We make powder-coating equipment and sell it through dealers. Their customers want a vertical reciprocator that moves four automatic powder guns beside a booth, on a powered base that runs them in and out.

1. Volume is 200 a year. Works cost is to stay under 7,500 euros, guns excluded.
2. The stroke is 1.8 m, at up to 0.6 m/s, and the guns turn round from full speed within 0.7 s. Between them they must cover work hanging from 700 to 2,900 mm above the floor.
3. Payload is 50 kg, guns and their mounting included. It must stay up when the power fails.
4. The base moves everything in and out by 1 m, in 12 s or less.
5. The guns are 1,340 mm long with 40 mm rear tubes. They enter the booth through two upright slots 360 mm apart. Operators set their height and reach by hand.
6. Floor space is 2.0 x 0.85 m, not counting what reaches toward the booth. Headroom is 3.8 m with the guns at the top. Mass is 450 kg at most.
7. Supply is 230 V single phase, 1.5 kW at most, from the booth's controller, which also holds the stop circuit.
8. Powder dust is everywhere. Electrical equipment is to be IP54, and the gun mounting and moving metalwork must be earthed.
9. A dealer's fitter must swap an axis's drive electronics in 15 minutes without rewiring, and renew worn drive parts with the machine standing. He may step on the base: allow 1,000 N.
10. Floors are out of level by up to 5 mm over the base.
11. We have a general metalworking shop (cutting, forming, machining, welding, coating, assembly), and regular suppliers of castings, forgings, mouldings, extrusions, springs, gears, drives and electronics.

**Design reasoning**

## What moves, and how hard

I allow 20 kg for the lifting carriage, so 70 kg goes up and down. Turning round from 0.6 m/s at 2 m/s² takes 1.2 / 2 = 0.6 s. The lift force is 70 x (9.81 + 2) = 827 N, and at full speed that is 496 W.

For structure I place the payload's centre 0.5 m ahead of the guide: 50 x 11.8 x 0.5 = 295 N m.

About 310 kg travels in and out. I size the wheels for 350 kg.

## Lifting without a counterweight

| Lift | At the brief's limits | Verdict |
|---|---|---|
| Toothed belt, geared motor with brake | 827 N, 496 W | chosen |
| Belt with counterweight | motor only accelerates 140 kg: 280 N, but 70 kg more mass and a second track | could break the 450 kg limit |
| Screw, 32 mm | at 40 mm lead it turns at 900 rpm; free over 2.25 m with one end fixed and one supported, it whirls near 1,000 rpm | too close |

An open AT10 belt, 32 wide, runs over 32-tooth wheels 2,656 mm apart. One strand rises inside the guide post and the other beside it, which keeps the column to 250 mm wide.

The 0.75 kW motor turns at 1,400 rpm through 12:1. One turn of the wheel draws 320 mm, so the belt can run at 622 mm/s and is limited to 600. Pull is 750 x 0.96 / 0.622 = 1,157 N rated, and 1.5 times that for a minute.

- **Brake:** 10 N m x 12 / 0.0509 m holds 2,360 N against 687 N of weight.
- **Drive wheel:** a keyless clamping set rated 400 N m faces 88 N m at peak pull and up to 10 x 12 = 120 N m from the brake. It doesn't centre, so a 25 mm pilot bore behind it does.
- **Idler:** with peak pull in both strands, its two 15 x 32 x 9 bearings carry about 1.75 kN each. Their static rating is about 2.8 kN.

## Guiding guns, not a cutter

Profiled rails would need two milled seats over 2.25 m and wipers against powder. Spraying doesn't need that accuracy, and the cost aim speaks against it. Eight acetal rollers run on the four faces of an 80 x 80 x 6 square tube.

The main rollers stand 330 mm apart, so 295 N m puts 894 N on each loaded one. In the post it gives about 295,000 / 37,300 = 8 MPa. Standing alone, its top would lean about 2.8 mm; the rear skin ties head to foot as well. Grub screws push half the rollers' axles along slots to take out play.

## Getting the guns over the work and clear of the foot

Two tiers 800 mm apart carry two guns each. Over the stroke the gun axes sweep from 606 to 3,206 mm above the floor.

The holder sits 255 mm above the carriage's middle because the lower guns hang beneath it. On the lower buffer, with the lower tier at its lowest setting, the gun tubes clear the foot's roof by 38 mm. Pressing the buffer 20 mm leaves 18, and 36 mm leaves 2.

Clamps on 40 mm tubes let every gun slide and turn. Two M8 screws at 6 N m give about 6 / (0.2 x 0.008) = 3.75 kN each.

## Travelling on a welded frame

Two precision rails on the base would need a machined frame. Instead, four 123 mm acetal wheels run captive in folded channels. The two on one side straddle a 12 x 8 guide bar, so the frame's gauge doesn't matter.

The drive is 0.12 kW at 1,350 rpm through 64:1, which gives 112 mm/s and 907 N. The need is 350 x 0.4 = 140 N to accelerate, plus about 170 N of rolling resistance at 5%. Belt wheels, belt clamps and tensioning parts are the same as the lift's, to save cost.

Two cheeks rise through slots beside a removable deck. Three 40 x 40 x 1.5 tubes support it. With 1,000 N on one alone, 1,000 x 1,440 / 4 over 2,750 mm³ gives 131 MPa, and it sags about 5.4 mm. The trolley's bridge passes 14 mm below.

## Materials and processes at 200 a year

| Pieces | Material | Process and what it asks |
|---|---|---|
| Base frame, foot, carriage | S235, mostly 4 to 12 mm | laser, fold, weld; no forming tools |
| Covers, skins, cabinet | mostly DC01, 1.5 to 3 mm | laser or turret, fold; exposed edges broken before coating |
| Guide post | S355 tube | sawn; coated faces are the tracks |
| Rollers, wheels | acetal | turned; a roller wall of 8 mm would sink if moulded |
| Belt wheels | 6061-T6 toothed bar | sawn, bored; no tooth cutting |
| Roller sleeves | 42CrMo4 | turned; they carry the bolts' preload |
| Trolley cheeks | 6061-T6, 20 mm | laser, ream, tap |
| Gun clamps | A380 | die-cast; 1° draft outside, 2.5° on cores |
| Holder tubes | 6063-T6 | sawn, left bare to conduct |

The clamps earn tooling: 24 halves and 8 cross clamps a machine make 4,800 and 1,600 a year.

Bought parts include the gear motors, converters, encoders, bearings, belts, clamping sets, buffers, connectors and energy chain.

## Dust, heat and cables

The cabinet is sealed with foam strips. Foot and column are vented: air enters through louvres, passes the motor and the 400 W braking resistor, and rises through a 70 x 190 opening into the column.

Each axis has a slide-in module with converter and interface board. The cables of motors, sensors and resistor end at floating docking sockets, so a module leaves after two front plugs and six screws. Three travel cables run through an energy chain under the deck. A hanging wire earths the carriage. No hoses are fitted; those of the guns belong to the booth.

## Building it and getting back in

1. Put the guided cheek with its wheels and the guide bar into the base frame, and level it on its anchored floor bars. Fit travel drive, the rest of the trolley, belt and chain.
2. Dowel and bolt the welded column to the travelling plate, then set both on the trolley.
3. Slide the lift motor in from the rear with its belt wheel on. The 106 mm wheel flanges pass the 110 mm bore.
4. Fit stops, carriage, belt, cabinet, skins and holder, then the deck and guns.

For service the deck slides out lengthwise under the standing column. Two lengthwise screws then free the travel belt's carrier.

## Check against the brief

| Target | Verdict |
|---|---|
| 7,500 euros | not costed, which must be done before release; served by rollers instead of rails, shared belt parts and folded steel |
| 1.8 m, 0.6 m/s, turn in 0.7 s | stroke and speed met: 1,800 mm plus 25 mm at each end, 622 mm/s; the turn takes 0.6 s if the 1,736 N at peak covers 827 N, friction and the motor's rotor, whose inertia is still to be added |
| Work from 700 to 2,900 mm | met: 606 to 3,206 mm |
| 50 kg, held without power | met for lifting and holding; stopping distance to be tested |
| 1 m in 12 s | met: about 9.2 s; 1,000 mm plus 25 mm at each end, as on the lift. A base 50 mm shorter would give 1,000 mm from buffer to buffer, and any margin for stopping would come off it |
| 40 mm guns, slots 360 apart | met: clamps for 40 mm tubes, 360 mm apart; reach is set by hand for each gun, height for each tier of two |
| Floor 2.0 x 0.85 m | met: 1,814 x 750 mm |
| Headroom 3.8 m | met: 3,379 mm to the uprights' tops on the upper buffer |
| 450 kg | met: estimated at 359 kg; a sum of all pieces gives 402, so weigh the first |
| 230 V, 1.5 kW | voltage met; about 530 W at the belts, total draw to be tested; the controller's stop lines lead to both converters' safe torque off and to the lift brake, their action to be tested |
| IP54, earthing | cabinet, motors and sensors chosen for IP54, to be tested; the resistor sits in the vented foot, so it is bought to the same rating; it must also be large enough to stay too cool to light the powder that settles on it, which has to be worked out; earth paths provided, their continuity across coated joints to be tested |
| Module in 15 minutes, drive parts renewed standing | access provided; time to be tested |
| 1,000 N on the base | met in the joists, at 131 MPa against S235's 235; with the load over one of the 5 mm hangers at their front ends, that bends at about 1,000 x 27.5 / 125 = 220 MPa, which is too close, so the hangers must be thickened; they and the 2 mm deck between the joists to be tested |
| 5 mm out of level | met: the studs allow 6 mm up and 14 down |

Trade-offs, and what they still ask for:

- The buffers take a slow overrun, not a full-speed run-in. The controller sets the stroke's ends, with no second switch. A sensor fault can then ram 70 kg into a stop, so the lift's buffers must be sized for 70 x 0.6² / 2 = 12.6 J plus weight, drive pull and the energy of the motor's spinning rotor, within 36 mm of give: beyond that the belt holders strike the stops' bolts. Whether any buffer can do so in the 40 mm of height it has there is still to be worked out.
- The load hangs on one belt, with no separate catch. If it breaks, 70 kg can fall on someone setting the guns, so the carriage needs a catch that grips the post by itself; its hold on the coated tube is to be tested. Four needs are missed so far: this catch, lift buffers for a full-speed run-in, a braking resistor sized to stay cool under powder, and thicker joist hangers. The model that follows has none of them, and all four hold up its release.
- With 50 kg at the gun clamps and raised, weight holds the rear wheels down with an estimated 300 N m, while both axes' ramps ask about 215. With the payload 0.5 m ahead of the guide, 50 x 9.81 x 0.32 = 157 N m of that is lost, so the rear wheels can lift during a ramp. The captive wheels then catch on the upper flanges after 2 mm. The 143 N m left face 215 + 50 x 2 x 0.32 = 247 N m, as the lift's ramp also acts further out, so the travel ramp must be made gentler, for which the 12 s leave time, or weight added at the rear. The new balance is to be worked out before release, and tested.

design.py (build123d, millimetres) builds the pieces and their assembly, and ends with product, the parts list, where each made piece names the folder of its shop programs. Its other words: bodies: what moves as one, the first standing still; joins: how the copies of a body hold; joints: a tree, each at 0 in the pose drawn; stops: copies that meet at the end of a range; couples: gears, screws, belts and cables; cables: drawn only; order: each copy with the way it comes from, and how far; show: about six seconds of the product at work; carries: the load of its use; yearly: how many are made in a year; spec: the ratings, loads, sizes and flows of such a product; drives: what moves each axis; tools: tool points with their payload. Part 1 of 5:

FILE: design.py
"""Vertical reciprocator for four powder guns, 1.8 m stroke, on a powered in-out base with 1 m of travel.

x = 0 is the front of the foot and the guns point to -x. Heights of the vertical unit count from the underside of its foot.
"""
import math
from itertools import pairwise

from build123d import *


X, Y, Z = Vector(1, 0, 0), Vector(0, 1, 0), Vector(0, 0, 1)
SIDES = (-1, 1)
STANDING = (Align.CENTER, Align.CENTER, Align.MIN)

# Sheet and plate; a bend has an inside radius of one thickness, unless it names another
SKIN, SHEET, HEAVY_SHEET, PLATE, THICK_PLATE = 1.5, 2, 3, 5, 8

# Metric threads and fasteners
PITCH = {3: 0.5, 4: 0.7, 5: 0.8, 6: 1, 8: 1.25, 10: 1.5, 12: 1.75, 16: 2}
CLEAR = {3: 3.2, 4: 4.5, 5: 5.5, 6: 6.6, 8: 9, 10: 11, 12: 13, 16: 17}
HEX_FLATS = {5: 8, 6: 10, 8: 13, 10: 16, 12: 18, 16: 24, 20: 30}
HEX_HEAD = {6: 4, 8: 5.3, 10: 6.4, 12: 7.5}  # ISO 4017
NUT_H = {5: 4.7, 6: 5.2, 8: 6.8, 12: 10.8, 16: 14.8}  # ISO 4032
THIN_NUT_H = {12: 6, 20: 10}  # ISO 4035
CAP_HEAD = {4: (7, 3), 8: (13, 6)}  # ISO 4762: head, key
BUTTON_HEAD = {3: (5.7, 2), 4: (7.6, 2.5), 5: (9.5, 3), 6: (10.5, 4), 8: (14, 5)}  # ISO 7380: head, key
SUNK_HEAD = {5: 11.2, 10: 22.4}  # ISO 10642
FLANGE_HEAD, FLANGE_BOLT_THREAD = (15, 21.8), 26  # DIN 6921 and DIN 6923 M10: flats, flange
WASHER = {10: (10.5, 20, 2), 12: (13, 24, 2.5)}  # ISO 7089: bore, outside, thickness
WASHER_T = WASHER[12][2]
WELD_NUT = {8: (14, 6.5), 10: (17, 8)}  # DIN 929: flats, height
CLINCH_NUT = {4: (5.4, 7.9), 5: (6.4, 8.7)}  # hole, body
STANDOFF_D = {3: 4.2, 4: 7.1, 5: 7.1}
SMALL_BEARING = (15, 20.4, 32, 9)  # 6002: bore, inner ring, outside, width
WHEEL_BEARING = (20, 27, 42, 12)  # 6004
PLASTIC_PRESS, METAL_PRESS, SEAT_PLAY = 0.09, 0.015, 0.01  # under a bearing's size: bores in acetal, bores in aluminium (M7), standing shafts (g6)
EDGE = 0.5  # lead-in at bores, seats and shaft ends
EDGE_BREAK = 0.4  # on the cut edges that a hand meets, where a piece is too large to tumble

# Base frame
BASE_FRONT, BASE_L, BASE_W = -200, 1814, 750
BASE_MID = BASE_FRONT + BASE_L / 2
FRAME_Z, FRAME_H, FRAME_FLANGE = 48, 135, 45
FRAME_TOP = FRAME_Z + FRAME_H
FRAME_HALF = BASE_L / 2 - HEAVY_SHEET  # to the outside of an end member
OPENING_W = BASE_W - 2 * FRAME_FLANGE
RAIL_L = BASE_L - 4 * HEAVY_SHEET
END_SCREW_X, END_SCREW_Y = 26, 318
FLOOR_BAR_W, FLOOR_BAR_T = 50, 12
ANCHOR_HOLE, ANCHOR_SPAN = 14, 580  # for M12 floor anchors
STUD_X, STUD_Y, STUD_L = 849, 347, 70
DECK_L, DECK_W, DECK_FLANGE = 1716, 570, 30
DECK_Z = FRAME_TOP - PLATE
DECK_SCREW_X, DECK_SCREW_Y = 843, 250
RIB_COUNT, RIB_PITCH, RIB_L, RIB_W, RIB_R, RIB_H = 4, 130, 1680, 6, 2, 3
LEDGE_W, LEDGE_L, LEDGE_NOSE, LEDGE_RAMP, DECK_PLAY = 75, 550, 2, 15, 3
LEDGE_EDGE = DECK_SCREW_X - FRAME_HALF + LEDGE_W  # from its screws
JOIST_L, JOIST_W, JOIST_R, JOIST_X, JOIST_Y = 1480, 40, 3, 622, (-185, 0, 185)
JOIST_Z, JOIST_SCREWS = DECK_Z - JOIST_W, JOIST_L - JOIST_W
HANGER_L, HANGER_HOLE = 30, 30
BEARER_X, BEARER_T, BEARER_FLANGE, SOLE_W = 1365, 4, 36, 40
BEARER_EDGE = ((322, FRAME_Z + BEARER_T), (322, 76, 5), (260, 76, 10), (210, 124), (210, JOIST_Z))  # y, z: low where the trolley passes
BEARER_NOTCH, BEARER_WINDOW, BEARER_WINDOW_Y = (44, 18), (90, 24), -150  # for the belt and the motor's cable
TRACK_L, TRACK_W, TRACK_H, TRACK_Y, TRACK_SCREWS, TRACK_PITCH = 1650, 12, 8, 346, 6, 320  # guide bar
TRACK_SLOT = 7.5  # in the rail, for the guide bar's four outer screws
PAN_L, PAN_W = 1750, 670
TRAY_L, TRAY_W, TRAY_H, TRAY_X, TRAY_Y = 540, 50, 16, 245, -244
CHAIN_LINKS, CHAIN_PITCH, CHAIN_SIZE, CHAIN_ROOM, CHAIN_FIXED_X = 29, 30, (40, 18), (32, 14), 540  # energy chain
CHAIN_SEAT, CHAIN_SCREW_X = (40, 60, 25), 10

# AT10 belts, 32 wide, on wheels of 32 teeth, alike on both axes
BELT_PITCH, BELT_W, BELT_BACK, TOOTH_H, TOOTH_TIP, TOOTH_FLANK = 10, 32, 2, 2.5, 5, 25  # ISO 17396
FLANK_SLOPE = math.tan(math.radians(TOOTH_FLANK))
WHEEL_TEETH, WHEEL_D, WHEEL_W = 32, 100, 36
GROOVE_W, GROOVE_R, CREST_R = 5.5, 0.4, 1.2  # the tips of the belt's teeth bear on the floor
LEAD = WHEEL_TEETH * BELT_PITCH
SHAFT_D, SET_D, SET_W, SET_SQUEEZE = 25, 50, 22, 0.06  # keyless clamping set 25 x 50 x 22
HUB_L, PILOT_BORE, PILOT_L = WHEEL_W + 2 * SKIN, SHAFT_D + 0.03, 13.5  # pilot 25 F7 behind the clamping set
SET_SEAT = PILOT_L - HUB_L / 2
RIM_D, RIM_BORE, RIM_SCREWS, RIM_SCREW_R, RIM_TAP, RIM_DRILL = 110, 50, 4, 35, 9, 12
DRIVE_RIM_D, DRIVE_RIM_BORE = 106, 56
HUB_D = DRIVE_RIM_BORE - 0.2
SPACER_D, SPACER_BORE, SPACER_L = 31.9, 28, 11
IDLER_BORE, IDLER_STACK = SMALL_BEARING[2] - METAL_PRESS, SPACER_L + 2 * SMALL_BEARING[3]
BORE_CLIP = (33.7, 1.3, 1.2, 3.2)  # DIN 472 32 x 1.2: groove, its width, ring thickness, ring width
SPINDLE_CLIP = (14.3, 1.1, 1, 2.2)  # DIN 471 15 x 1
PIN_CLIP = (19, 1.3, 1.2, 2.6)  # DIN 471 20 x 1.2
EYE_SPAN, EYE_L, EYE_D, EYE_W = 64, 60, 20, 12  # DIN 444 M10 x 60
SPINDLE_END_D, SPINDLE_SLOT, FORK_GAP = 9.9, 10.4, 104
SPINDLE_L = FORK_GAP + 2 * THICK_PLATE
TENSION_D, TENSION_L, TENSION_FLATS, TENSION_HEAD, TENSION_TAP, TENSION_DRILL = 16, 55, 22, 9, 30, 35
LOCK_R, LOCK_REACH, LOCK_TAIL = 19, 26, 16
GRIP_L, GRIP_W, GRIP_T, GRIP_SCREWS, GRIP_PLAY = 70, 64, 16, (40, 46), 0.1  # belt clamps
GRIP_COVER_T, GRIP_BED, GRIP_SQUEEZE = 6, 33, 0.2
BUFFER_D, BUFFER_H, BUFFER_STUD = 35, 40, 12
SWITCH_L, SWITCH_GAP, SWITCH_HOLE = 45, 2, 12.5  # M12 x 1 proximity switches
ENCODER_L, ENCODER_PLATE, ENCODER_SCREWS, ENCODER_GLAND = 35, 1, 68, (0, 42, 20)

# Trolley and its drive
TROLLEY_X = 375
TREAD_D, TRAVEL_WHEEL_W, WHEEL_WAIST, TRACK_PLAY, TRACK_GROOVE_D = 123, 36, 36, 0.6, 104
WHEELBASE = 520
AXLE_Z = FRAME_Z + PLATE + TREAD_D / 2
CHEEK_Y, CHEEK_T, CHEEK_L, CHEEK_H, RISER_L = 304, 20, 668, 60, 530
CHEEK_TAP, CHEEK_DRILL, CHEEK_NOTCH = 20, 25, (44, 82)
COLLAR_D, COLLAR_L, SPIGOT_D, SPIGOT_L, PIN_THREAD_L, PIN_END = 26, 2, 16, 17, 23, 3
PIN_RELIEF = (9.4, 3)
PIN_SOCKET, PIN_SOCKET_HOLE = (8.1, 8), (8.3, 12)  # across, deep: for an 8 mm key, ISO 2936
X_BELT_Y, X_BELT_Z, X_IDLER, X_DRIVE = 100, 110, 20, 1460
BRIDGE_L, BRIDGE_T, BRIDGE_R, BRIDGE_FLANGE, BRIDGE_SCREWS, BRIDGE_SCREW_Z, X_GRIP_SPAN = 150, 6, 8, 50, 110, 160, 80
CARRIER_W, CARRIER_T, CARRIER_SCREWS, CARRIER_LUG_H, M6_TAP, M6_DRILL = 65, 20, 20, 32, 11, 15
BRIDGE_TOP = X_BELT_Z + WHEEL_D / 2 - GRIP_T - CARRIER_T
WEB_FRONT, WEB_REAR = (BASE_MID + side * (FRAME_HALF - PLATE) for side in SIDES)
TRAVEL = (WEB_FRONT + BUFFER_H + CHEEK_L / 2 - TROLLEY_X, WEB_REAR - BUFFER_H - CHEEK_L / 2 - TROLLEY_X)  # from buffer to buffer: 1 m, and 25 at each end
FORK_H, FORK_NOSE, FORK_TAKE_UP = 76, 25, 15
X_MOTOR_Y, X_GEARBOX_L, X_MOTOR_L, X_FLANGE, X_BOLTS, X_SPIGOT = 66, 115, 290, 106, 84, 70
X_MOTOR_OUTLET, X_TERMINAL_BOX = (-90, 0, -190), 70
BRACKET_NOSE, BRACKET_RAMP, TONGUE_H = 65, 20, 40
X_SWITCH_X, X_SWITCH_Y, SWITCH_TAB_Z, SWITCH_TAB_W = 1282, 40, 100, 32
CLEAT_W, CLEAT_H, CLEAT_SCREWS, CLEAT_PITCH = 16, 14, 50, 11  # cleats of the three trailing cables
BRIDGE_CLEAT_X, PAN_CLEAT_X, TABLE_CLEAT_Y = 62, 620, -180
BASE_EARTH_AT = (1385, X_MOTOR_Y, 88)

# Travelling plate
TABLE_L, TABLE_W, TABLE_T, TABLE_R, TABLE_EDGE, TABLE_SCREW_PITCH = 760, 750, 15, 6, 2, 225
CABLE_SLOT, CABLE_SLOT_AT = (80, 40), (485, -65)
DOWEL_D, DOWEL_L, DOWEL_HOLE, DOWEL_SLOT = 8, 20, 8.3, 12

# Foot
FOOT_Z = 220  # over the floor
FOOT_L, FOOT_W, FOOT_H, HOOD_H, HOOD_W = 750, 460, 238, 350, 250
FOOT_BOLTS = (684, 394)
FOOT_FLOOR_T, FOOT_WALL, FOOT_RETURN, BULKHEAD_T = 6, 5, 55, 12
FOOT_WINDOWS, WINDOW_H, WINDOW_R = ((45, 470), (515, 705)), 166, 25
BULKHEAD_WINDOW = (-195, -70)
COVER_INSET, COVER_SCREW_INSET, END_COVER_SCREW_Y = 12, 22, 192
FRONT_COVER_W, REAR_COVER_W, COVER_LAP = 416, 444, 3
LOUVRE_L, LOUVRE_W, LOUVRE_H, LOUVRE_PITCH, LOUVRE_SPAN, LOUVRE_Z = 90, 14, 5, 30, 166, 56
LOUVRE_ROWS = (5, 6)  # front, rear
FLUE, FLUE_X = (70, 190), 257
GLAND_AT = (236, -114)
LEAD_THROUGH_AT, LEAD_THROUGH_D, LEAD_THROUGH_RING, HOOD_HOLE = (585, 76), 50, 15, 60
RESISTOR_AT, RESISTOR_L, RESISTOR_W, RESISTOR_SCREWS = (340, -130, 110), 220, 80, (204, 50)
EARTH_AT = (185, 150)

# Column
STROKE, COLUMN_H = 1800, 2870
OVERRUN = 25  # from each end of the stroke to its buffer
SKIN_L = COLUMN_H - FOOT_H
SKIN_MID = FOOT_H + SKIN_L / 2
COLUMN_FRONT, COLUMN_REAR, COLUMN_W = 15, 305, 250
FRONT_PANEL_W, FRONT_RETURN, FRONT_R, FRONT_SCREW_Y = 212, 12, 3, 78
SIDE_FRONT, SIDE_REAR, SIDE_LIP = 24, 288, 9
SIDE_SCREW_X, SIDE_SCREW_PITCH, PANEL_SCREW_INSET = (60, 268), 500, 22
SEAL_W, SEAL_T = 8.5, 2
REAR_FLANGE, REAR_R = 46, 3
STIFFENER_W, STIFFENER_R, STIFFENER_L, STIFFENER_X = 30, 3, 2530, 87
LUG_W, LUG_H = 30, 34
POST_X, POST_W, POST_WALL, POST_R, POST_TOP = 150, 80, 6, 12, 2712
HEAD_Y, CAP_L, CAP_MARGIN, BELT_WINDOW, SLOT_DROP, SLOT_RISE = (-45, 80), 140, 10, (50, 24), 13, 15
HEAD_TOP = COLUMN_H - SHEET - THICK_PLATE
TOP_PLATE_GAP = 0.5  # to the skins at the front and the sides, before coating
GUIDE_L, GUIDE_W, GUIDE_T, GUIDE_SCREWS = 170, 74, 6, 140
LIFTING_EYE_X = 257

# Lift drive
Z_BELT_Y, Z_DRIVE, WHEEL_CENTRES = 45, 125, 2656
Z_IDLER = Z_DRIVE + WHEEL_CENTRES
TENSION_SEAT = COLUMN_H + GUIDE_T - Z_IDLER  # from an idler's axis to the heads of its tensioning screws
BEARING_WALL_X, MOTOR_WALL_X = 105, 183
Z_MOTOR_X = MOTOR_WALL_X + BULKHEAD_T
Z_FLANGE, Z_FLANGE_T, Z_BOLTS, Z_SPIGOT = 170, 10, 140, 110
GEARBOX_END, MOTOR_END, BRAKE_END = 145, 380, 470  # from the flange face
MOTOR_PLUG = (345, 107)  # its mouth, behind the flange face and over the axis
UNIT_BOLTS, UNIT_FLANGE_T, UNIT_HOLE, UNIT_GRUB_Z, UNIT_GRUB_L = 99, 14, 40, 33, 8  # flange bearing, size 205

# Carriage, about the post's axis at its own mid-height
CARRIAGE_Z = 1230
SIDE_GAP, CARRIAGE_L, CARRIAGE_WAIST, CARRIAGE_TIP, CARRIAGE_REAR = 88, 450, 420, (-40, 78), 95
WING_Y, WING_PLAY = 109, 0.6  # the holder's wings slide over the sides' tabs, and their screws draw the play shut
CRANK_X, TAB_X, TAB_Y = -85, -120, WING_Y - WING_PLAY / 2
SIDE_FACE = SIDE_GAP / 2 + PLATE
ROLLER_D, ROLLER_W, ROLLER_WAIST, ROLLER_WINDOW = 48, 40, 27, (48, 46)
ROLLER_OFFSET = (POST_W + ROLLER_D) / 2
MAIN_ROLLER_Z, SIDE_ROLLER_Z = 165, 125
SLEEVE_D, SLEEVE_BORE, SLEEVE_FLOAT, AXLE_HOLE, AXLE_SLOT = 20, 10.3, 0.1, 10.4, 14
SLEEVE_PAIR, LUG_PLAY, ROLLER_LUG_T, ROLLER_LUG_W, ROLLER_LUG_NOSE = 68, 0.3, 10, 40, 20
LUG_GAP = SLEEVE_PAIR + LUG_PLAY
ADJUSTER_X, ADJUSTER_W, ADJUSTER_H, ADJUSTER_HOLE, GRUB_L = 84, 30, 21, 12, 25
Z_GRIP_SPAN, BELT_HOLDER_L, BELT_HOLDER_W, BELT_HOLDER_T = 480, 120, 70, 6
BELT_HOLDER_H = Z_BELT_Y + WHEEL_D / 2 - GRIP_T - SIDE_FACE
BUFFER_BAR, BUFFER_BAR_X, BUFFER_X = 30, 60, 65
BUFFER_BAR_Z = (CARRIAGE_L - BUFFER_BAR) / 2  # flush with the sides' tips, so that a buffer has its whole stroke
STOP_Z = 285  # the lower stop's face: on its buffer the carriage holds the lower guns clear of the foot at every tier height
STOP_FACE = (STROKE + CARRIAGE_L) / 2 + OVERRUN + BUFFER_H  # from mid-stroke
MID_STROKE = STOP_Z + STOP_FACE
LIFT = tuple(MID_STROKE - CARRIAGE_Z + side * (STROKE / 2 + OVERRUN) for side in SIDES)
BOND_X, BOND_Y, BOND_DROP = 82, 59, 80  # studs of the hanging earth wire, and its bight under the carriage's lowest place
STOP_L, STOP_DEPTH, STOP_H, STOP_BOLTS, STOP_THREAD_L = 115, 65, 40, 92, 25
STOP_BOLT_DROP = STOP_H / 2
COUNTER_W, COUNTER_T = 40, 20
LEVER_L, LEVER_W, LEVER_X, LEVER_Z, LEVER_SCREWS = 118, 50, 37, -70, (-10, 10)
Z_SWITCH_X, SWITCH_HOLDER_Y, SWITCH_HOLDER_LEG, SWITCH_HOLDER_SCREWS, SWITCH_SLOT, SWITCH_MARGIN = GLAND_AT[0] - POST_X, -79, 46, 30, 20, 30
Z_SWITCH_RISE = STOP_FACE - STROKE / 2 + LEVER_Z - LEVER_W / 2  # covered from the stroke's lower end until the buffer is fully pressed

# Gun holder
HOLDER_X, HOLDER_W, HOLDER_H, HOLDER_FLANGE = 6, 250, 483, 15
WING_T, WING_L, WING_SCREW_X, WING_PITCH = 4, 45, 42, 190
WING_HOLES = (-WING_PITCH, 0, WING_PITCH)
WING_RIB = 15  # a wing's welded front strip, which passes the head plate's notch
HOLDER_RISE = 255  # over the carriage's middle, as guns hang below the holder; without such guns it may be bolted on level
HOLDER_Z = CARRIAGE_Z + HOLDER_RISE
CLAMP_SPAN_Y, CLAMP_SPAN_Z = 210, 403
CLAMP_BAR_L, CLAMP_BAR_W = 280, 80
TUBE_X, TUBE_D, TUBE_WALL, UPRIGHT_L, CROSS_TUBE_L, PLUG_HEAD = -30, 40, 2.5, 1000, 720, 4
CLAMP_D, CLAMP_GAP, CLAMP_SCREWS, CLAMP_SINK, CLAMP_SINK_D, CROSSING = 70, 3, 51, 15, 13.8, 44
CLAMP_SEAT = HOLDER_X - THICK_PLATE - TUBE_X  # from a clamp half's back to the tube's axis
CLAMP_WALL, CLAMP_FLOOR, CROSS_FLOOR, CLAMP_BOSS, OUTER_DRAFT, CORE_DRAFT = 4, 6, 1.5, 19, 1, 2.5
GATE_LAND = (12, 1.5)
TIER_SPAN, GUN_SPAN = 800, 360
GUN_X, GUN_TUBE_L, GUN_W, GUN_DUCT = -715, 865, 41, 11  # GUN_X: the front end of the rear tube
GUN_BODY_FRONT, GUN_NUT_FRONT, GUN_TIP = -278, -395, -413
GUN_BELLY = ((-274, 16, 17), (-236, 23, 39), (-74, 23, 39), (-14, 16, 17))  # x, half width, depth under the axis
GUN_SEAM_X, GUN_SEAM_LEAN, GUN_SEAL_T = -48, 35, 3
GUN_SEAL_SQUEEZE = 0.3  # a side
GUN_SCREW_X, GUN_SCREW_D, GUN_SCREW_SEAT = -9, 8, 17
GUN_NECK, GUN_STEM, GUN_STEM_L, GUN_THREAD_L = 33, 18, 84, 18

# Cabinet and its two slide-in modules
CABINET_L, CABINET_W, CABINET_H, ROOF_SLOPE = 335, 220, 980, 35
CABINET_SCREW_Y, CABINET_SCREW_Z = 70, (190, 300, 680)
FOAM_W, MODULE_FOAM, HATCH_FOAM = 10, (6, 4), (3, 2)  # seal strips: free thickness, and as the standoffs let them be squeezed
ROOF_L, HATCH_L, HATCH_W, HATCH_AT, HATCH_LAP = 408, 188, 210, 288, 24
HATCH_WINDOW, MODULE_WINDOW, OPENING_R = (134, 156), (164, 335), 8
MODULE_H, MODULE_Z, MODULE_SCREWS = 365, (355, 725), (194, 315)
MODULE_X = COLUMN_REAR + CABINET_L - HEAVY_SHEET  # the inside of a module's panel; what it carries counts from here
CABINET_ROOM = (MODULE_X - MODULE_FOAM[1] - SHEET - COLUMN_REAR, CABINET_W - 2 * SKIN)  # to the inside of the frame, and between the sides
RUNNER_L, RUNNER_W, RUNNER_PLAY = 280, 10, 1
MODULE_TRAY_L, MODULE_TRAY_Y, MODULE_TRAY_FLANGE, MODULE_LEAD_IN = 294, -70, 16, (24, 8)
MODULE_TRAY_H, MODULE_TRAY_Z = MODULE_WINDOW[1] - 2 * SHEET - RUNNER_PLAY, (MODULE_H - MODULE_WINDOW[1]) / 2 + SHEET
MOUNT_Y = MODULE_TRAY_Y + SHEET
SHELF_X, SHELF_L, SHELF_FLANGE = 380, 40, 15
HANDLE_Z, HANDLE_SCREWS = 130, 94
POWER_SOCKET_Z, SIGNAL_SOCKET_Z, SOCKET_HOLE, SOCKET_DEPTH = 290, 240, 20.5, 16
FUSE_Y, FUSE_DEPTH, MODULE_EARTH_X = 42, 35, -120
CABINET_EARTH_X = 520
CONVERTER_AT, CONVERTER_SIZE, CONVERTER_SCREWS = (-200, 235), (72, 150, 130), 166
CONTACTOR_AT, CONTACTOR_SIZE, CONTACTOR_SCREWS = (-115, 220), (45, 58, 57), 70
DOCK_SIZE, DOCK_NOSE, DOCK_SCREWS, DOCK_GAP, DOCK_Z = (30, 94, 30), (11, 80, 20), 108, 1, 90
BOARD_AT, BOARD_L, BOARD_W, BOARD_T, BOARD_SCREWS, STANDOFF_H = (-85, 105), 130, 90, 1.6, (120, 80), 8
DOCK_AT = (COLUMN_REAR + STANDOFF_H + 1.5 * DOCK_SIZE[0] + DOCK_GAP - MODULE_X, DOCK_Z)
BOARD_PLUGS = {"control": (-25, 36), "contactor": (12, 36), "converter": (38, 36),
               "encoder": (-42, -36), "switch": (-24, -36), "heat": (-8, -36), "brake": (36, -36)}


# ---------------------------------------------------------------- modelling aids

def level(z):
    """Sketch plane (x, y) that faces up."""
    return Plane.XY.offset(z)


def across(x):
    """Sketch plane (y, z) that faces +x."""
    return Plane.YZ.offset(x)


def lengthwise(y):
    """Sketch plane (x, z) that faces -y."""
    return Plane.XZ.offset(-y)


def grid(u_span, v_span, u=0, v=0):
    """The corners of a hole pattern about (u, v); a span of 0 gives a pair."""
    return [(u + a, v + b) for a in sorted({-u_span / 2, u_span / 2}) for b in sorted({-v_span / 2, v_span / 2})]


def outline(*corners):
    """A face through corners (u, v) or (u, v, radius)."""
    face = Face(Wire.make_polygon([corner[:2] for corner in corners]))
    for u, v, radius in (corner for corner in corners if len(corner) == 3 and corner[2]):
        face = face.fillet_2d(radius, [face.vertices().sort_by_distance((u, v, 0))[0]])
    return face


def symmetric(*corners):
    """An outline from its half above the u axis."""
    return outline(*corners, *[(u, -v, *radius) for u, v, *radius in reversed(corners)])


def folded(thickness, *corners, radius=None):
    """The section of a bent sheet: the corners follow one face, with the metal on their left."""
    face, radius = [Vector(corner) for corner in corners], radius or thickness
    lefts = [Z.cross((b - a).normalized()) for a, b in pairwise(face)]
    mitres = [lefts[0], *((a + b) / (1 + a.dot(b)) for a, b in pairwise(lefts)), lefts[-1]]
    back = [point + mitre * thickness for point, mitre in zip(face, mitres)]
    radii = [0, *(radius + thickness * (a.cross(b).Z > 0) for a, b in pairwise(lefts)), 0]
    return outline(*[(p.X, p.Y, r) for p, r in zip(face, radii)], *[(p.X, p.Y, r and 2 * radius + thickness - r) for p, r in zip(back, radii)][::-1])


def cut_edges(sheet, outward):
    """The rim of the sheet's side that faces outward, followed round its bends."""
    faces = sheet.faces()
    side, rim = [max(faces, key=lambda face: face.area * face.normal_at().dot(outward))], ShapeList()
    for face in side:
        for edge in face.outer_wire().edges():
            beside = next(other for other in faces if other != face and edge in other.edges())
            if beside.normal_at(edge @ 0.5).get_angle(face.normal_at(edge @ 0.5)) > 45:
                rim.append(edge)
            elif beside not in side:
                side.append(beside)
    return rim


def bosses(plane, diameter, height, *spots, mode=Mode.ADD):
    """Round bosses that stand on a plane."""
    with Locations(*[plane.location * Pos(*spot) for spot in spots or [(0, 0)]]):
        Cylinder(diameter / 2, height, align=STANDING, mode=mode)


def holes(plane, diameter, depth, *spots):
    """Holes from a plane, along its normal."""
    bosses(plane, diameter, depth, *spots, mode=Mode.SUBTRACT)


def blind_threads(plane, size, tapped, drilled, *spots):
    holes(plane, size, tapped, *spots)
    holes(plane, round(size - PITCH[size], 1), drilled, *spots)


def turned(*profile, mode=Mode.ADD):
    """Revolves a profile of (diameter, z) about z."""
    revolve(Plane.XZ * outline(*[(diameter / 2, z) for diameter, z in profile]), Axis.Z, mode=mode)


def hexagon(flats, z, height, mode=Mode.ADD):
    corners = [(X * (flats / math.sqrt(3))).rotate(Axis.Z, 60 * k) for k in range(6)]
    extrude(level(z) * outline(*[(c.X, c.Y) for c in corners]), amount=height, dir=Z, mode=mode)


# ---------------------------------------------------------------- base

def frame_section():
    return folded(PLATE, (FRAME_FLANGE, FRAME_H), (0, FRAME_H), (0, 0), (FRAME_FLANGE, 0))


TRACK_SCREW_X = [(k - (TRACK_SCREWS - 1) / 2) * TRACK_PITCH for k in range(TRACK_SCREWS)]


def make_side_rail():
    """Folded channel; the trolley's wheels run captive between its flanges. Two holes place the guide bar; slots take its outer screws."""
    spots = [(x, BASE_W / 2 - TRACK_Y) for x in sorted(TRACK_SCREW_X, key=abs)]
    with BuildPart() as rail:
        extrude(Plane.YZ * frame_section(), amount=RAIL_L / 2, both=True)
        chamfer(cut_edges(rail, -Y), EDGE_BREAK)
        holes(level(0), CLEAR[12], PLATE, *grid(2 * STUD_X, 0, v=BASE_W / 2 - STUD_Y))
        holes(level(0), CLEAR[5], PLATE, *spots[:2])
        with BuildSketch(), Locations(*spots[2:]):
            SlotOverall(TRACK_SLOT, CLEAR[5])
        extrude(amount=PLATE, mode=Mode.SUBTRACT)
    return rail.part


def make_guide_bar():
    """Bright bar in the rail beside the belt. It alone guides the trolley, so the welded frame's gauge doesn't matter."""
    with BuildPart() as bar:
        Box(TRACK_L, TRACK_W, TRACK_H, align=STANDING)
        holes(level(0), 5, TRACK_H, *[(x, 0) for x in TRACK_SCREW_X])
    return bar.part


def make_end_member():
    """Notched, so that the deck is drawn out lengthwise from under the column."""
    edge, sill = DECK_W / 2 + DECK_PLAY, DECK_Z - PLATE - FRAME_Z
    slot_end = DECK_Z - FRAME_Z + SHEET - DECK_FLANGE - DECK_PLAY
    half = [(edge, FRAME_H), (edge, slot_end, 5), (LEDGE_L / 2, slot_end, 5), (LEDGE_L / 2, sill)]
    with BuildPart() as member:
        extrude(Plane.XZ * frame_section(), amount=OPENING_W / 2, both=True)
        with BuildSketch(across(0)):
            add(outline(*half, *[(-y, *rest) for y, *rest in reversed(half)]))
        extrude(amount=FRAME_FLANGE, mode=Mode.SUBTRACT)
        holes(level(FRAME_H - PLATE), 5, PLATE, *grid(0, 2 * END_SCREW_Y, END_SCREW_X))
    return member.part


def end_cover_blank():
    with BuildPart() as blank:
        with BuildSketch(Plane.XZ):
            add(folded(HEAVY_SHEET, (0, 0), (0, FRAME_H), (FRAME_FLANGE, FRAME_H)))
        extrude(amount=BASE_W / 2, both=True)
        holes(level(FRAME_H), CLEAR[5], HEAVY_SHEET, *grid(0, 2 * END_SCREW_Y, END_SCREW_X))
    return blank.part


def make_end_cover():
    with BuildPart() as cover:
        add(end_cover_blank())
        chamfer([*cut_edges(cover, -X), *cut_edges(cover, X)], EDGE_BREAK)
    return cover.part


def make_floor_bar():
    """Anchored to the floor before the frame is set on its studs."""
    with BuildPart() as bar:
        Box(FLOOR_BAR_W, BASE_W, FLOOR_BAR_T, align=STANDING)
        chamfer(bar.edges().filter_by(Axis.X), EDGE_BREAK)
        holes(level(0), 12, FLOOR_BAR_T, *grid(0, 2 * STUD_Y))
        holes(level(0), ANCHOR_HOLE, FLOOR_BAR_T, *grid(0, ANCHOR_SPAN))
    return bar.part


def make_deck_ledge():
    """Lies in an end member's notch, as its top flange; a ramp leads the deck onto it."""
    back, ramp = LEDGE_EDGE - LEDGE_W, (PLATE - LEDGE_NOSE) / math.tan(math.radians(LEDGE_RAMP))
    with BuildPart() as ledge:
        with BuildSketch(Plane.XZ):
            add(outline((back, 0), (LEDGE_EDGE, 0), (LEDGE_EDGE, LEDGE_NOSE), (LEDGE_EDGE - ramp, PLATE), (back, PLATE)))
        extrude(amount=LEDGE_L / 2, both=True)
        holes(level(0), 5, PLATE, *grid(0, 2 * DECK_SCREW_Y))
    return ledge.part


def make_deck_joist():
    """Square tube under the deck, over the trolley's bridge; its ends are mitred to bare its screws."""
    with BuildPart() as joist:
        with BuildSketch(Plane.YZ):
            RectangleRounded(JOIST_W, JOIST_W, JOIST_R)
            RectangleRounded(JOIST_W - 2 * SKIN, JOIST_W - 2 * SKIN, JOIST_R - SKIN, mode=Mode.SUBTRACT)
        extrude(amount=JOIST_L / 2, both=True)
        with BuildSketch(Plane.XZ):
            Trapezoid(JOIST_L, JOIST_W, 45)
        extrude(amount=JOIST_W, both=True, mode=Mode.INTERSECT)
        holes(level(-JOIST_W / 2), CLEAR[6], SKIN, *grid(JOIST_SCREWS, 0))
    return joist.part


def make_joist_hanger():
    """Angle under the front ledge."""
    with BuildPart() as hanger:
        with BuildSketch(Plane.XZ):
            add(outline((0, 0), (JOIST_W, 0), (JOIST_W, PLATE), (PLATE, PLATE), (PLATE, JOIST_W), (0, JOIST_W)))
        extrude(amount=HANGER_L / 2, both=True)
        holes(level(0), 6, PLATE, (HANGER_HOLE, 0))
    return hanger.part


def make_joist_bearer():
    """Carries the joists' rear ends, ahead of the travel motor."""
    sole = FRAME_Z + BEARER_T
    with BuildPart() as bearer:
        with BuildSketch(Plane.XZ):
            add(folded(BEARER_T, (0, sole), (0, JOIST_Z), (-BEARER_FLANGE, JOIST_Z)))
        extrude(amount=OPENING_W / 2, both=True)
        with BuildSketch(Plane.YZ):
            add(outline(*BEARER_EDGE, *[(-y, *rest) for y, *rest in reversed(BEARER_EDGE)]))
            with Locations((X_BELT_Y, sole)):
                RectangleRounded(BEARER_NOTCH[0], 2 * BEARER_NOTCH[1], 4, mode=Mode.SUBTRACT)
            with Locations((BEARER_WINDOW_Y, X_BELT_Z)):
                SlotOverall(*BEARER_WINDOW, mode=Mode.SUBTRACT)
        extrude(amount=-BEARER_FLANGE, mode=Mode.INTERSECT)
        holes(level(JOIST_Z - BEARER_T), 6, BEARER_T, *[(JOIST_X + JOIST_SCREWS / 2 - BEARER_X, y) for y in JOIST_Y])
    return bearer.part


def make_bearer_sole():
    """The bearer's lower flange, from rail to rail."""
    with BuildPart() as sole:
        Box(SOLE_W, OPENING_W, BEARER_T, align=STANDING)
    return sole.part


RIB_Y = [(k - (RIB_COUNT - 1) / 2) * RIB_PITCH for k in range(RIB_COUNT)]


def make_deck():
    """Screwed to the ledges; between them it lies on the three joists, any one of which bears a fitter."""
    with BuildPart() as rib:
        with BuildSketch():
            RectangleRounded(RIB_L + 2 * RIB_H, RIB_W + 2 * RIB_H, RIB_R + RIB_H)
        extrude(amount=RIB_H, taper=45)
    with BuildPart() as deck:
        with BuildSketch(Plane.YZ):
            add(folded(SHEET, (DECK_W / 2, SHEET - DECK_FLANGE), (DECK_W / 2, SHEET), (-DECK_W / 2, SHEET), (-DECK_W / 2, SHEET - DECK_FLANGE)))
        extrude(amount=DECK_L / 2, both=True)
        with Locations(*[(0, y, SHEET) for y in RIB_Y]):
            add(rib.part)
        with Locations(*[(0, y, 0) for y in RIB_Y]):
            add(rib.part, mode=Mode.SUBTRACT)
        holes(level(0), CLEAR[5], SHEET, *grid(2 * DECK_SCREW_X, 2 * DECK_SCREW_Y))
    return deck.part


PAN_SPOTS = grid(0, CLEAT_SCREWS, PAN_CLEAT_X, TRAY_Y) + grid(0, CLEAT_SCREWS, CHAIN_FIXED_X + CHAIN_SCREW_X, TRAY_Y)


def make_base_pan():
    """Shuts the belt in from below, and ties the frame's lower flanges."""
    with BuildPart() as pan:
        with BuildSketch():
            RectangleRounded(PAN_L, PAN_W, 5)
        extrude(amount=SKIN)
        chamfer(cut_edges(pan, -Z), EDGE_BREAK)
        holes(level(0), CLINCH_NUT[4][0], SKIN, *[(x - BASE_MID, y) for x, y in PAN_SPOTS])
    return pan.part


def make_cable_tray():
    """Guides the lower run of the energy chain."""
    with BuildPart() as tray:
        with BuildSketch(Plane.YZ):
            add(folded(SHEET, (-TRAY_W / 2, TRAY_H), (-TRAY_W / 2, 0), (TRAY_W / 2, 0), (TRAY_W / 2, TRAY_H)))
        extrude(amount=TRAY_L / 2, both=True)
    return tray.part


def make_motor_bracket():
    """Stands between the rear end member's flange and its ledge, and props the deck; its tongue reaches forward to the bearer."""
    root, tongue = WEB_REAR - X_DRIVE, BEARER_X - X_DRIVE
    low, top = FRAME_Z + PLATE - X_BELT_Z, DECK_Z - X_BELT_Z
    with BuildPart() as bracket:
        with BuildSketch():
            add(outline((root, low, 8), (root, top - PLATE, 8), (BRACKET_NOSE, top - PLATE), (BRACKET_NOSE - BRACKET_RAMP, top), (-BRACKET_NOSE, top, 8),
                        (-BRACKET_NOSE, 0, 8), (tongue, 0), (tongue, -TONGUE_H), (-BRACKET_NOSE, low)))
        extrude(amount=THICK_PLATE)
        holes(level(0), X_SPIGOT + 0.5, THICK_PLATE)
        holes(level(0), CLEAR[8], THICK_PLATE, *grid(X_BOLTS, X_BOLTS))
    return bracket.part


def make_switch_tab():
    with BuildPart() as tab:
        extrude(symmetric((BEARER_X - BEARER_T - X_SWITCH_X, SWITCH_TAB_W / 2), (-SWITCH_TAB_W / 2, SWITCH_TAB_W / 2, 5)), amount=HEAVY_SHEET, dir=Z)
        holes(level(0), SWITCH_HOLE, HEAVY_SHEET)
    return tab.part


def make_idler_cheek():
    """Its slot guides one end of the travel idler's spindle."""
    with BuildPart() as cheek:
        with BuildSketch():
            add(symmetric((WEB_FRONT - X_IDLER, FORK_H / 2), (FORK_NOSE, FORK_H / 2, 10), (FORK_NOSE, SPINDLE_SLOT / 2, 3), (-FORK_TAKE_UP, SPINDLE_SLOT / 2, 4)))
        extrude(amount=THICK_PLATE)
    return cheek.part


def make_idler_bridge():
    with BuildPart() as bridge:
        Box(FORK_GAP, FORK_H, THICK_PLATE, align=STANDING)
        holes(level(0), CLEAR[TENSION_D], THICK_PLATE, *grid(EYE_SPAN, 0))
        holes(level(0), 6, THICK_PLATE, *grid(EYE_SPAN, 0, v=-LOCK_REACH))
    return bridge.part


# ---------------------------------------------------------------- trolley

TABLE_SCREW_X = (-TABLE_SCREW_PITCH, 0, TABLE_SCREW_PITCH)
TABLE_SCREW_SPOTS = [(x, side * (CHEEK_Y + CHEEK_T / 2)) for x in TABLE_SCREW_X for side in SIDES]


def make_trolley_cheek():
    """Carries two wheels and rises through the slot beside the deck; the cables rise in its notch, clear of the deck's edge."""
    top = FOOT_Z - TABLE_T - AXLE_Z
    half = [(CHEEK_L / 2, -CHEEK_H / 2, 5), (CHEEK_L / 2, CHEEK_H / 2, 5), (RISER_L / 2, CHEEK_H / 2, 15), (RISER_L / 2, top)]
    with BuildPart() as cheek:
        with BuildSketch(Plane.XZ):
            add(outline(*half, *[(-x, *rest) for x, *rest in reversed(half)]))
            with Locations((CABLE_SLOT_AT[0] - TROLLEY_X, top)):
                RectangleRounded(CHEEK_NOTCH[0], 2 * CHEEK_NOTCH[1], 5, mode=Mode.SUBTRACT)
        extrude(amount=CHEEK_T / 2, both=True)
        with Locations(*[Plane((0, side * CHEEK_T / 2, 0), X, Y * side) for side in SIDES]), Locations(*grid(WHEELBASE, 0)):
            CounterSinkHole(SPIGOT_D / 2, SPIGOT_D / 2 + EDGE, counter_sink_angle=90)
        holes(lengthwise(CHEEK_T / 2), 8, CHEEK_T, *grid(BRIDGE_SCREWS, 0, v=BRIDGE_SCREW_Z - AXLE_Z))
        blind_threads(Plane((0, 0, top), X, -Z), 10, CHEEK_TAP, CHEEK_DRILL, *[(x, 0) for x in TABLE_SCREW_X])
        for side in SIDES:
            blind_threads(Plane((side * CHEEK_L / 2, 0, 0), Y, X * -side), 8, CHEEK_TAP, CHEEK_DRILL)
    return cheek.part


def make_trolley_bridge():
    """Hangs between the cheeks, under the deck's joists."""
    with BuildPart() as bridge:
        with BuildSketch(Plane.YZ):
            add(folded(BRIDGE_T, (-CHEEK_Y, BRIDGE_FLANGE), (-CHEEK_Y, -BRIDGE_T), (CHEEK_Y, -BRIDGE_T), (CHEEK_Y, BRIDGE_FLANGE), radius=BRIDGE_R))
        extrude(amount=BRIDGE_L / 2, both=True)
        holes(lengthwise(CHEEK_Y), CLEAR[8], 2 * CHEEK_Y, *grid(BRIDGE_SCREWS, 0, v=BRIDGE_SCREW_Z - BRIDGE_TOP))
        holes(level(-BRIDGE_T), 4, BRIDGE_T, *grid(0, CLEAT_SCREWS, BRIDGE_CLEAT_X, TRAY_Y))
    return bridge.part


CARRIER_SPOTS = grid(CARRIER_SCREWS, 0, v=CARRIER_T / 2)


def make_belt_carrier():
    """Takes both ends of the travel belt. With the deck out its two screws are reached lengthwise, and the belt then draws it out behind the plate."""
    with BuildPart() as carrier:
        Box(BRIDGE_L, CARRIER_W, CARRIER_T, align=STANDING)
        for side in SIDES:
            blind_threads(Plane((0, 0, CARRIER_T), X, -Z), 6, M6_TAP, M6_DRILL, *grid(*GRIP_SCREWS, side * X_GRIP_SPAN / 2))
        blind_threads(across(-BRIDGE_L / 2), 8, CHEEK_TAP, CHEEK_DRILL, *CARRIER_SPOTS)
    return carrier.part


def make_carrier_lug():
    with BuildPart() as lug:
        with Locations((0, CARRIER_LUG_H / 2 - BRIDGE_T)):
            Box(CARRIER_W, CARRIER_LUG_H, THICK_PLATE, align=STANDING)
        holes(level(0), CLEAR[8], THICK_PLATE, *CARRIER_SPOTS)
    return lug.part


CHAIN_SPOTS = grid(0, CLEAT_SCREWS, CHAIN_SCREW_X)


def make_chain_seat():
    with BuildPart() as seat:
        Box(*CHAIN_SEAT, align=STANDING)
        blind_threads(Plane((0, 0, CHAIN_SEAT[2]), X, -Z), 4, RIM_TAP, RIM_DRILL, *CHAIN_SPOTS)
    return seat.part


def seat_profile(bearing, waist, face, way):
    """A bearing seat in acetal, from the face at z = face inward along way."""
    seat, depth = bearing[2] - PLASTIC_PRESS, bearing[3]
    return [(seat + 2 * EDGE, face), (seat, face + way * EDGE), (seat, face + way * depth), (waist, face + way * depth)]


TRAVEL_WHEEL_RIM = [(TREAD_D - 2, 0), (TREAD_D, 1), (TREAD_D, TRAVEL_WHEEL_W - 1), (TREAD_D - 2, TRAVEL_WHEEL_W)]
TRACK_GROOVE = (TRACK_GROOVE_D, TRACK_Y - CHEEK_Y - CHEEK_T - COLLAR_L - (TRACK_W + TRACK_PLAY) / 2, TRACK_W + TRACK_PLAY)  # root, start, width


def make_travel_wheel():
    """Its groove straddles the guide bar."""
    with BuildPart() as wheel:
        turned(*TRAVEL_WHEEL_RIM, *seat_profile(WHEEL_BEARING, WHEEL_WAIST, TRAVEL_WHEEL_W, -1), *seat_profile(WHEEL_BEARING, WHEEL_WAIST, 0, 1)[::-1])
        groove(TREAD_D, *TRACK_GROOVE)
    return wheel.part


def groove(outer, inner, z, width):
    """Cuts a ring groove that starts at z."""
    revolve(Plane.XZ * outline((inner / 2, z), (outer / 2, z), (outer / 2, z + width), (inner / 2, z + width)), Axis.Z, mode=Mode.SUBTRACT)


PIN_TOP, PIN_TIP, SPIGOT_FIT = COLLAR_L + TRAVEL_WHEEL_W + PIN_END, -SPIGOT_L - PIN_THREAD_L, SPIGOT_D - 0.04
PIN_SEAT, SMALL_SEAT = WHEEL_BEARING[0] - SEAT_PLAY, SMALL_BEARING[0] - SEAT_PLAY
PIN_JOURNAL = [(PIN_SEAT - 2 * EDGE, PIN_TOP), (PIN_SEAT, PIN_TOP - EDGE), (PIN_SEAT, COLLAR_L), (COLLAR_D, COLLAR_L)]
PIN_SHANK = [(9.6, PIN_TIP), (12, PIN_TIP + 1.2), (12, -SPIGOT_L), (SPIGOT_FIT - 2 * EDGE, -SPIGOT_L), (SPIGOT_FIT, EDGE - SPIGOT_L), (SPIGOT_FIT, 0), (COLLAR_D, 0)]


def make_wheel_pin():
    """A key in its socket holds it while the lock nut is run on."""
    with BuildPart() as pin:
        turned((0, PIN_TIP), *PIN_SHANK, *PIN_JOURNAL[::-1], (0, PIN_TOP))
        groove(COLLAR_D, PIN_CLIP[0], COLLAR_L + TRAVEL_WHEEL_W, PIN_CLIP[1])
        groove(COLLAR_D, PIN_RELIEF[0], -SPIGOT_L, -PIN_RELIEF[1])
        holes(Plane((0, 0, PIN_TOP), X, -Z), *PIN_SOCKET_HOLE)
        hexagon(PIN_SOCKET[0], PIN_TOP, -PIN_SOCKET[1], Mode.SUBTRACT)
    return pin.part


def table_blank():
    with BuildPart() as blank:
        with BuildSketch():
            RectangleRounded(TABLE_L, TABLE_W, TABLE_R)
            with Locations((CABLE_SLOT_AT[0] - TROLLEY_X, CABLE_SLOT_AT[1])):
                SlotOverall(*CABLE_SLOT, mode=Mode.SUBTRACT)
        extrude(amount=-TABLE_T)
    return blank.part


def make_travelling_plate():
    with BuildPart() as plate:
        add(table_blank())
        chamfer(plate.faces().sort_by(Axis.Z)[-1].outer_wire().edges(), TABLE_EDGE)
        chamfer(cut_edges(plate, -Z), EDGE_BREAK)
        holes(level(-TABLE_T), CLEAR[10], TABLE_T, *grid(*FOOT_BOLTS))
        holes(level(-TABLE_T), DOWEL_D, TABLE_T, *grid(FOOT_BOLTS[0], 0))
        blind_threads(level(-TABLE_T), 4, RIM_TAP, RIM_DRILL, *grid(CLEAT_SCREWS, 0, CABLE_SLOT_AT[0] - TROLLEY_X, TABLE_CLEAT_Y))
        with Locations(*TABLE_SCREW_SPOTS):
            CounterSinkHole(CLEAR[10] / 2, SUNK_HEAD[10] / 2, counter_sink_angle=90)
    return plate.part


# ---------------------------------------------------------------- belt drives

def tooth_gap(face, width):
    """The room for one tooth under a face at u = face; width is that of its floor."""
    return symmetric((face - TOOTH_H, width / 2, GROOVE_R), (face, width / 2 + TOOTH_H * FLANK_SLOPE))


def toothed_rim():
    """The section of AT10 toothed bar."""
    with BuildSketch() as rim:
        Circle(WHEEL_D / 2)
        with PolarLocations(0, WHEEL_TEETH):
            add(tooth_gap(WHEEL_D / 2, GROOVE_W), mode=Mode.SUBTRACT)
        fillet(rim.vertices().sort_by_distance((0, 0))[-2 * WHEEL_TEETH:], CREST_R)
    return rim.sketch


def chamfered_bore(diameter):
    """The bore of a toothed wheel, with a lead-in at each end."""
    radius, half = diameter / 2, WHEEL_W / 2
    revolve(Plane.XZ * symmetric((0, half), (radius + EDGE, half), (radius, half - EDGE)), Axis.Z, mode=Mode.SUBTRACT)


RIM_SPOTS = [(spot.position.X, spot.position.Y) for spot in PolarLocations(RIM_SCREW_R, RIM_SCREWS)]
DRIVE_HUB = [(HUB_D - 2 * EDGE, HUB_L / 2), (HUB_D, HUB_L / 2 - EDGE)]
DRIVE_BORE = [(SET_D + 2 * EDGE, HUB_L / 2), (SET_D, HUB_L / 2 - EDGE), (SET_D, SET_SEAT), (PILOT_BORE + 2 * EDGE, SET_SEAT), (PILOT_BORE, SET_SEAT - EDGE)]

def make_drive_wheel():
    """The clamping set grips but doesn't centre: the pilot bore behind it does. The hub's ends centre the flanges."""
    half = HUB_L / 2
    with BuildPart() as wheel:
        extrude(toothed_rim(), amount=WHEEL_W / 2, both=True)
        turned((0, half), *DRIVE_HUB, *[(diameter, -z) for diameter, z in DRIVE_HUB[::-1]], (0, -half))
        turned((0, half), *DRIVE_BORE, (PILOT_BORE, EDGE - half), (PILOT_BORE + 2 * EDGE, -half), (0, -half), mode=Mode.SUBTRACT)
        for side in SIDES:
            blind_threads(Plane((0, 0, side * WHEEL_W / 2), X, Z * -side), 4, RIM_TAP, RIM_DRILL, *RIM_SPOTS)
    return wheel.part


def make_idler_wheel():
    with BuildPart() as wheel:
        extrude(toothed_rim(), amount=WHEEL_W / 2, both=True)
        chamfered_bore(IDLER_BORE)
        for side in SIDES:
            groove(BORE_CLIP[0], SPACER_BORE, side * IDLER_STACK / 2, side * BORE_CLIP[1])
            blind_threads(Plane((0, 0, side * WHEEL_W / 2), X, Z * -side), 4, RIM_TAP, RIM_DRILL, *RIM_SPOTS)
    return wheel.part


def wheel_flange(outside, bore):
    with BuildPart() as flange:
        bosses(level(0), outside, SKIN)
        holes(level(0), bore, SKIN)
        holes(level(0), CLEAR[4], SKIN, *RIM_SPOTS)
    return flange.part


def make_idler_flange():
    return wheel_flange(RIM_D, RIM_BORE)


def make_drive_flange():
    """Keeps the belt on the drive wheel. It passes the motor bulkhead's bore, and lets the clamping set through."""
    return wheel_flange(DRIVE_RIM_D, DRIVE_RIM_BORE)


SPINDLE_SHOULDER = (EYE_SPAN - EYE_W) / 2
SPINDLE_END = [(SPINDLE_END_D - 2 * EDGE, SPINDLE_L / 2), (SPINDLE_END_D, SPINDLE_L / 2 - EDGE), (SPINDLE_END_D, SPINDLE_SHOULDER),
               (SMALL_SEAT - 2 * EDGE, SPINDLE_SHOULDER), (SMALL_SEAT, SPINDLE_SHOULDER - EDGE)]


def make_idler_spindle():
    with BuildPart() as spindle:
        turned((0, SPINDLE_L / 2), *SPINDLE_END, (SMALL_SEAT, 0), (0, 0))
        groove(SLEEVE_D, SPINDLE_CLIP[0], IDLER_STACK / 2, SPINDLE_CLIP[1])
        mirror(about=Plane.XY)
    return spindle.part


def make_spacer_ring():
    with BuildPart() as ring:
        Cylinder(SPACER_D / 2, SPACER_L)
        Hole(SPACER_BORE / 2)
    return ring.part


TENSION_SHANK = [(TENSION_D - 2 * EDGE, -TENSION_L), (TENSION_D, EDGE - TENSION_L), (TENSION_D, 0)]


def make_tensioning_screw():
    """A sleeve screw that draws an eye bolt toward its head."""
    with BuildPart() as screw:
        turned((0, -TENSION_L), *TENSION_SHANK, (0, 0))
        hexagon(TENSION_FLATS, 0, TENSION_HEAD)
        blind_threads(level(-TENSION_L), 10, TENSION_TAP, TENSION_DRILL)
    return screw.part


def make_locking_plate():
    with BuildPart() as plate:
        with BuildSketch():
            Circle(LOCK_R)
            with Locations((0, -LOCK_REACH / 2)):
                SlotCenterToCenter(LOCK_REACH, LOCK_TAIL, rotation=90)
            RegularPolygon(TENSION_FLATS / 2 + 0.2, 6, major_radius=False, mode=Mode.SUBTRACT)
        extrude(amount=HEAVY_SHEET)
        holes(level(0), CLEAR[6], HEAVY_SHEET, (0, -LOCK_REACH))
    return plate.part


def clamp_section():
    """The section (z, x) of AT10 clamp profile: seven gaps of the tooth's own form."""
    with BuildSketch() as section:
        Rectangle(GRIP_T, GRIP_L, align=(Align.MIN, Align.CENTER))
        with GridLocations(0, BELT_PITCH, 1, GRIP_L // BELT_PITCH):
            add(tooth_gap(GRIP_T, TOOTH_TIP + GRIP_PLAY), mode=Mode.SUBTRACT)
        fillet(section.vertices().group_by(Axis.X)[-1].sort_by(Axis.Y)[1:-1], CREST_R)
    return section.sketch


def make_belt_clamp():
    with BuildPart() as clamp:
        extrude(Plane.ZX * clamp_section(), amount=GRIP_W / 2, both=True)
        holes(level(0), CLEAR[6], GRIP_T, *grid(*GRIP_SCREWS))
    return clamp.part


def make_belt_cover():
    """Its bed is shallower than the belt's back: screwed down on the clamp, it presses the teeth into their gaps."""
    with BuildPart() as cover:
        Box(GRIP_L, GRIP_W, GRIP_COVER_T, align=STANDING)
        Box(GRIP_L, GRIP_BED, BELT_BACK - GRIP_SQUEEZE, align=STANDING, mode=Mode.SUBTRACT)
        holes(level(0), CLEAR[6], GRIP_COVER_T, *grid(*GRIP_SCREWS))
    return cover.part


# ---------------------------------------------------------------- foot

ROOF_END = COLUMN_REAR + HEAVY_SHEET
COVER_SCREW_Z = (COVER_SCREW_INSET, FOOT_H - COVER_SCREW_INSET)
SIDE_COVER_SPOTS = [(COVER_SCREW_INSET + k * (FOOT_L - 2 * COVER_SCREW_INSET) / 3, z) for k in range(4) for z in COVER_SCREW_Z]
END_COVER_SPOTS = [(side * END_COVER_SCREW_Y, z) for side in SIDES for z in COVER_SCREW_Z]
FRONT_LOUVRES, REAR_LOUVRES = ([spot for row in range(rows) for spot in grid(LOUVRE_SPAN, 0, v=LOUVRE_Z + row * LOUVRE_PITCH)] for rows in LOUVRE_ROWS)
DOWEL_SPOTS = grid(FOOT_BOLTS[0], 0, FOOT_L / 2)


def make_foot_floor():
    with BuildPart() as floor:
        with BuildSketch():
            with Locations((FOOT_L / 2, 0)):
                RectangleRounded(FOOT_L, FOOT_W, 2 * FOOT_WALL)
            with Locations(CABLE_SLOT_AT):
                SlotOverall(*CABLE_SLOT, mode=Mode.SUBTRACT)
            with Locations(DOWEL_SPOTS[1]):
                SlotOverall(DOWEL_SLOT, DOWEL_HOLE, mode=Mode.SUBTRACT)
        extrude(amount=FOOT_FLOOR_T)
        holes(level(0), DOWEL_HOLE, FOOT_FLOOR_T, DOWEL_SPOTS[0])
        holes(level(0), CLEAR[10], FOOT_FLOOR_T, *grid(*FOOT_BOLTS, FOOT_L / 2))
    return floor.part


def make_right_foot_side():
    """A wall with two service windows; its returns take the screws of the louvred covers."""
    outer, inner = FOOT_W / 2, FOOT_W / 2 - FOOT_RETURN
    with BuildPart() as wall:
        with BuildSketch(level(FOOT_FLOOR_T)):
            add(folded(FOOT_WALL, (FOOT_L, inner), (FOOT_L, outer), (0, outer), (0, inner)))
        extrude(amount=FOOT_H - FOOT_FLOOR_T)
        with Locations((ROOF_END / 2, 0, FOOT_H - THICK_PLATE)):
            Box(ROOF_END, FOOT_W, THICK_PLATE, align=STANDING, mode=Mode.SUBTRACT)  # seat of the roof
        chamfer(cut_edges(wall, Y).group_by(Axis.Z)[-1], EDGE_BREAK)
        with BuildSketch(lengthwise(outer)):
            for start, end in FOOT_WINDOWS:
                with Locations(((start + end) / 2, FOOT_H / 2)):
                    RectangleRounded(end - start, WINDOW_H, WINDOW_R)
        extrude(amount=FOOT_WALL, mode=Mode.SUBTRACT)
        holes(lengthwise(outer), 5, FOOT_WALL, *SIDE_COVER_SPOTS)
        holes(across(0), 5, FOOT_L, *[(END_COVER_SCREW_Y, z) for z in COVER_SCREW_Z])
    return wall.part


def make_left_foot_side():
    with BuildPart() as wall:
        mirror(make_right_foot_side(), about=Plane.XZ)
    return wall.part
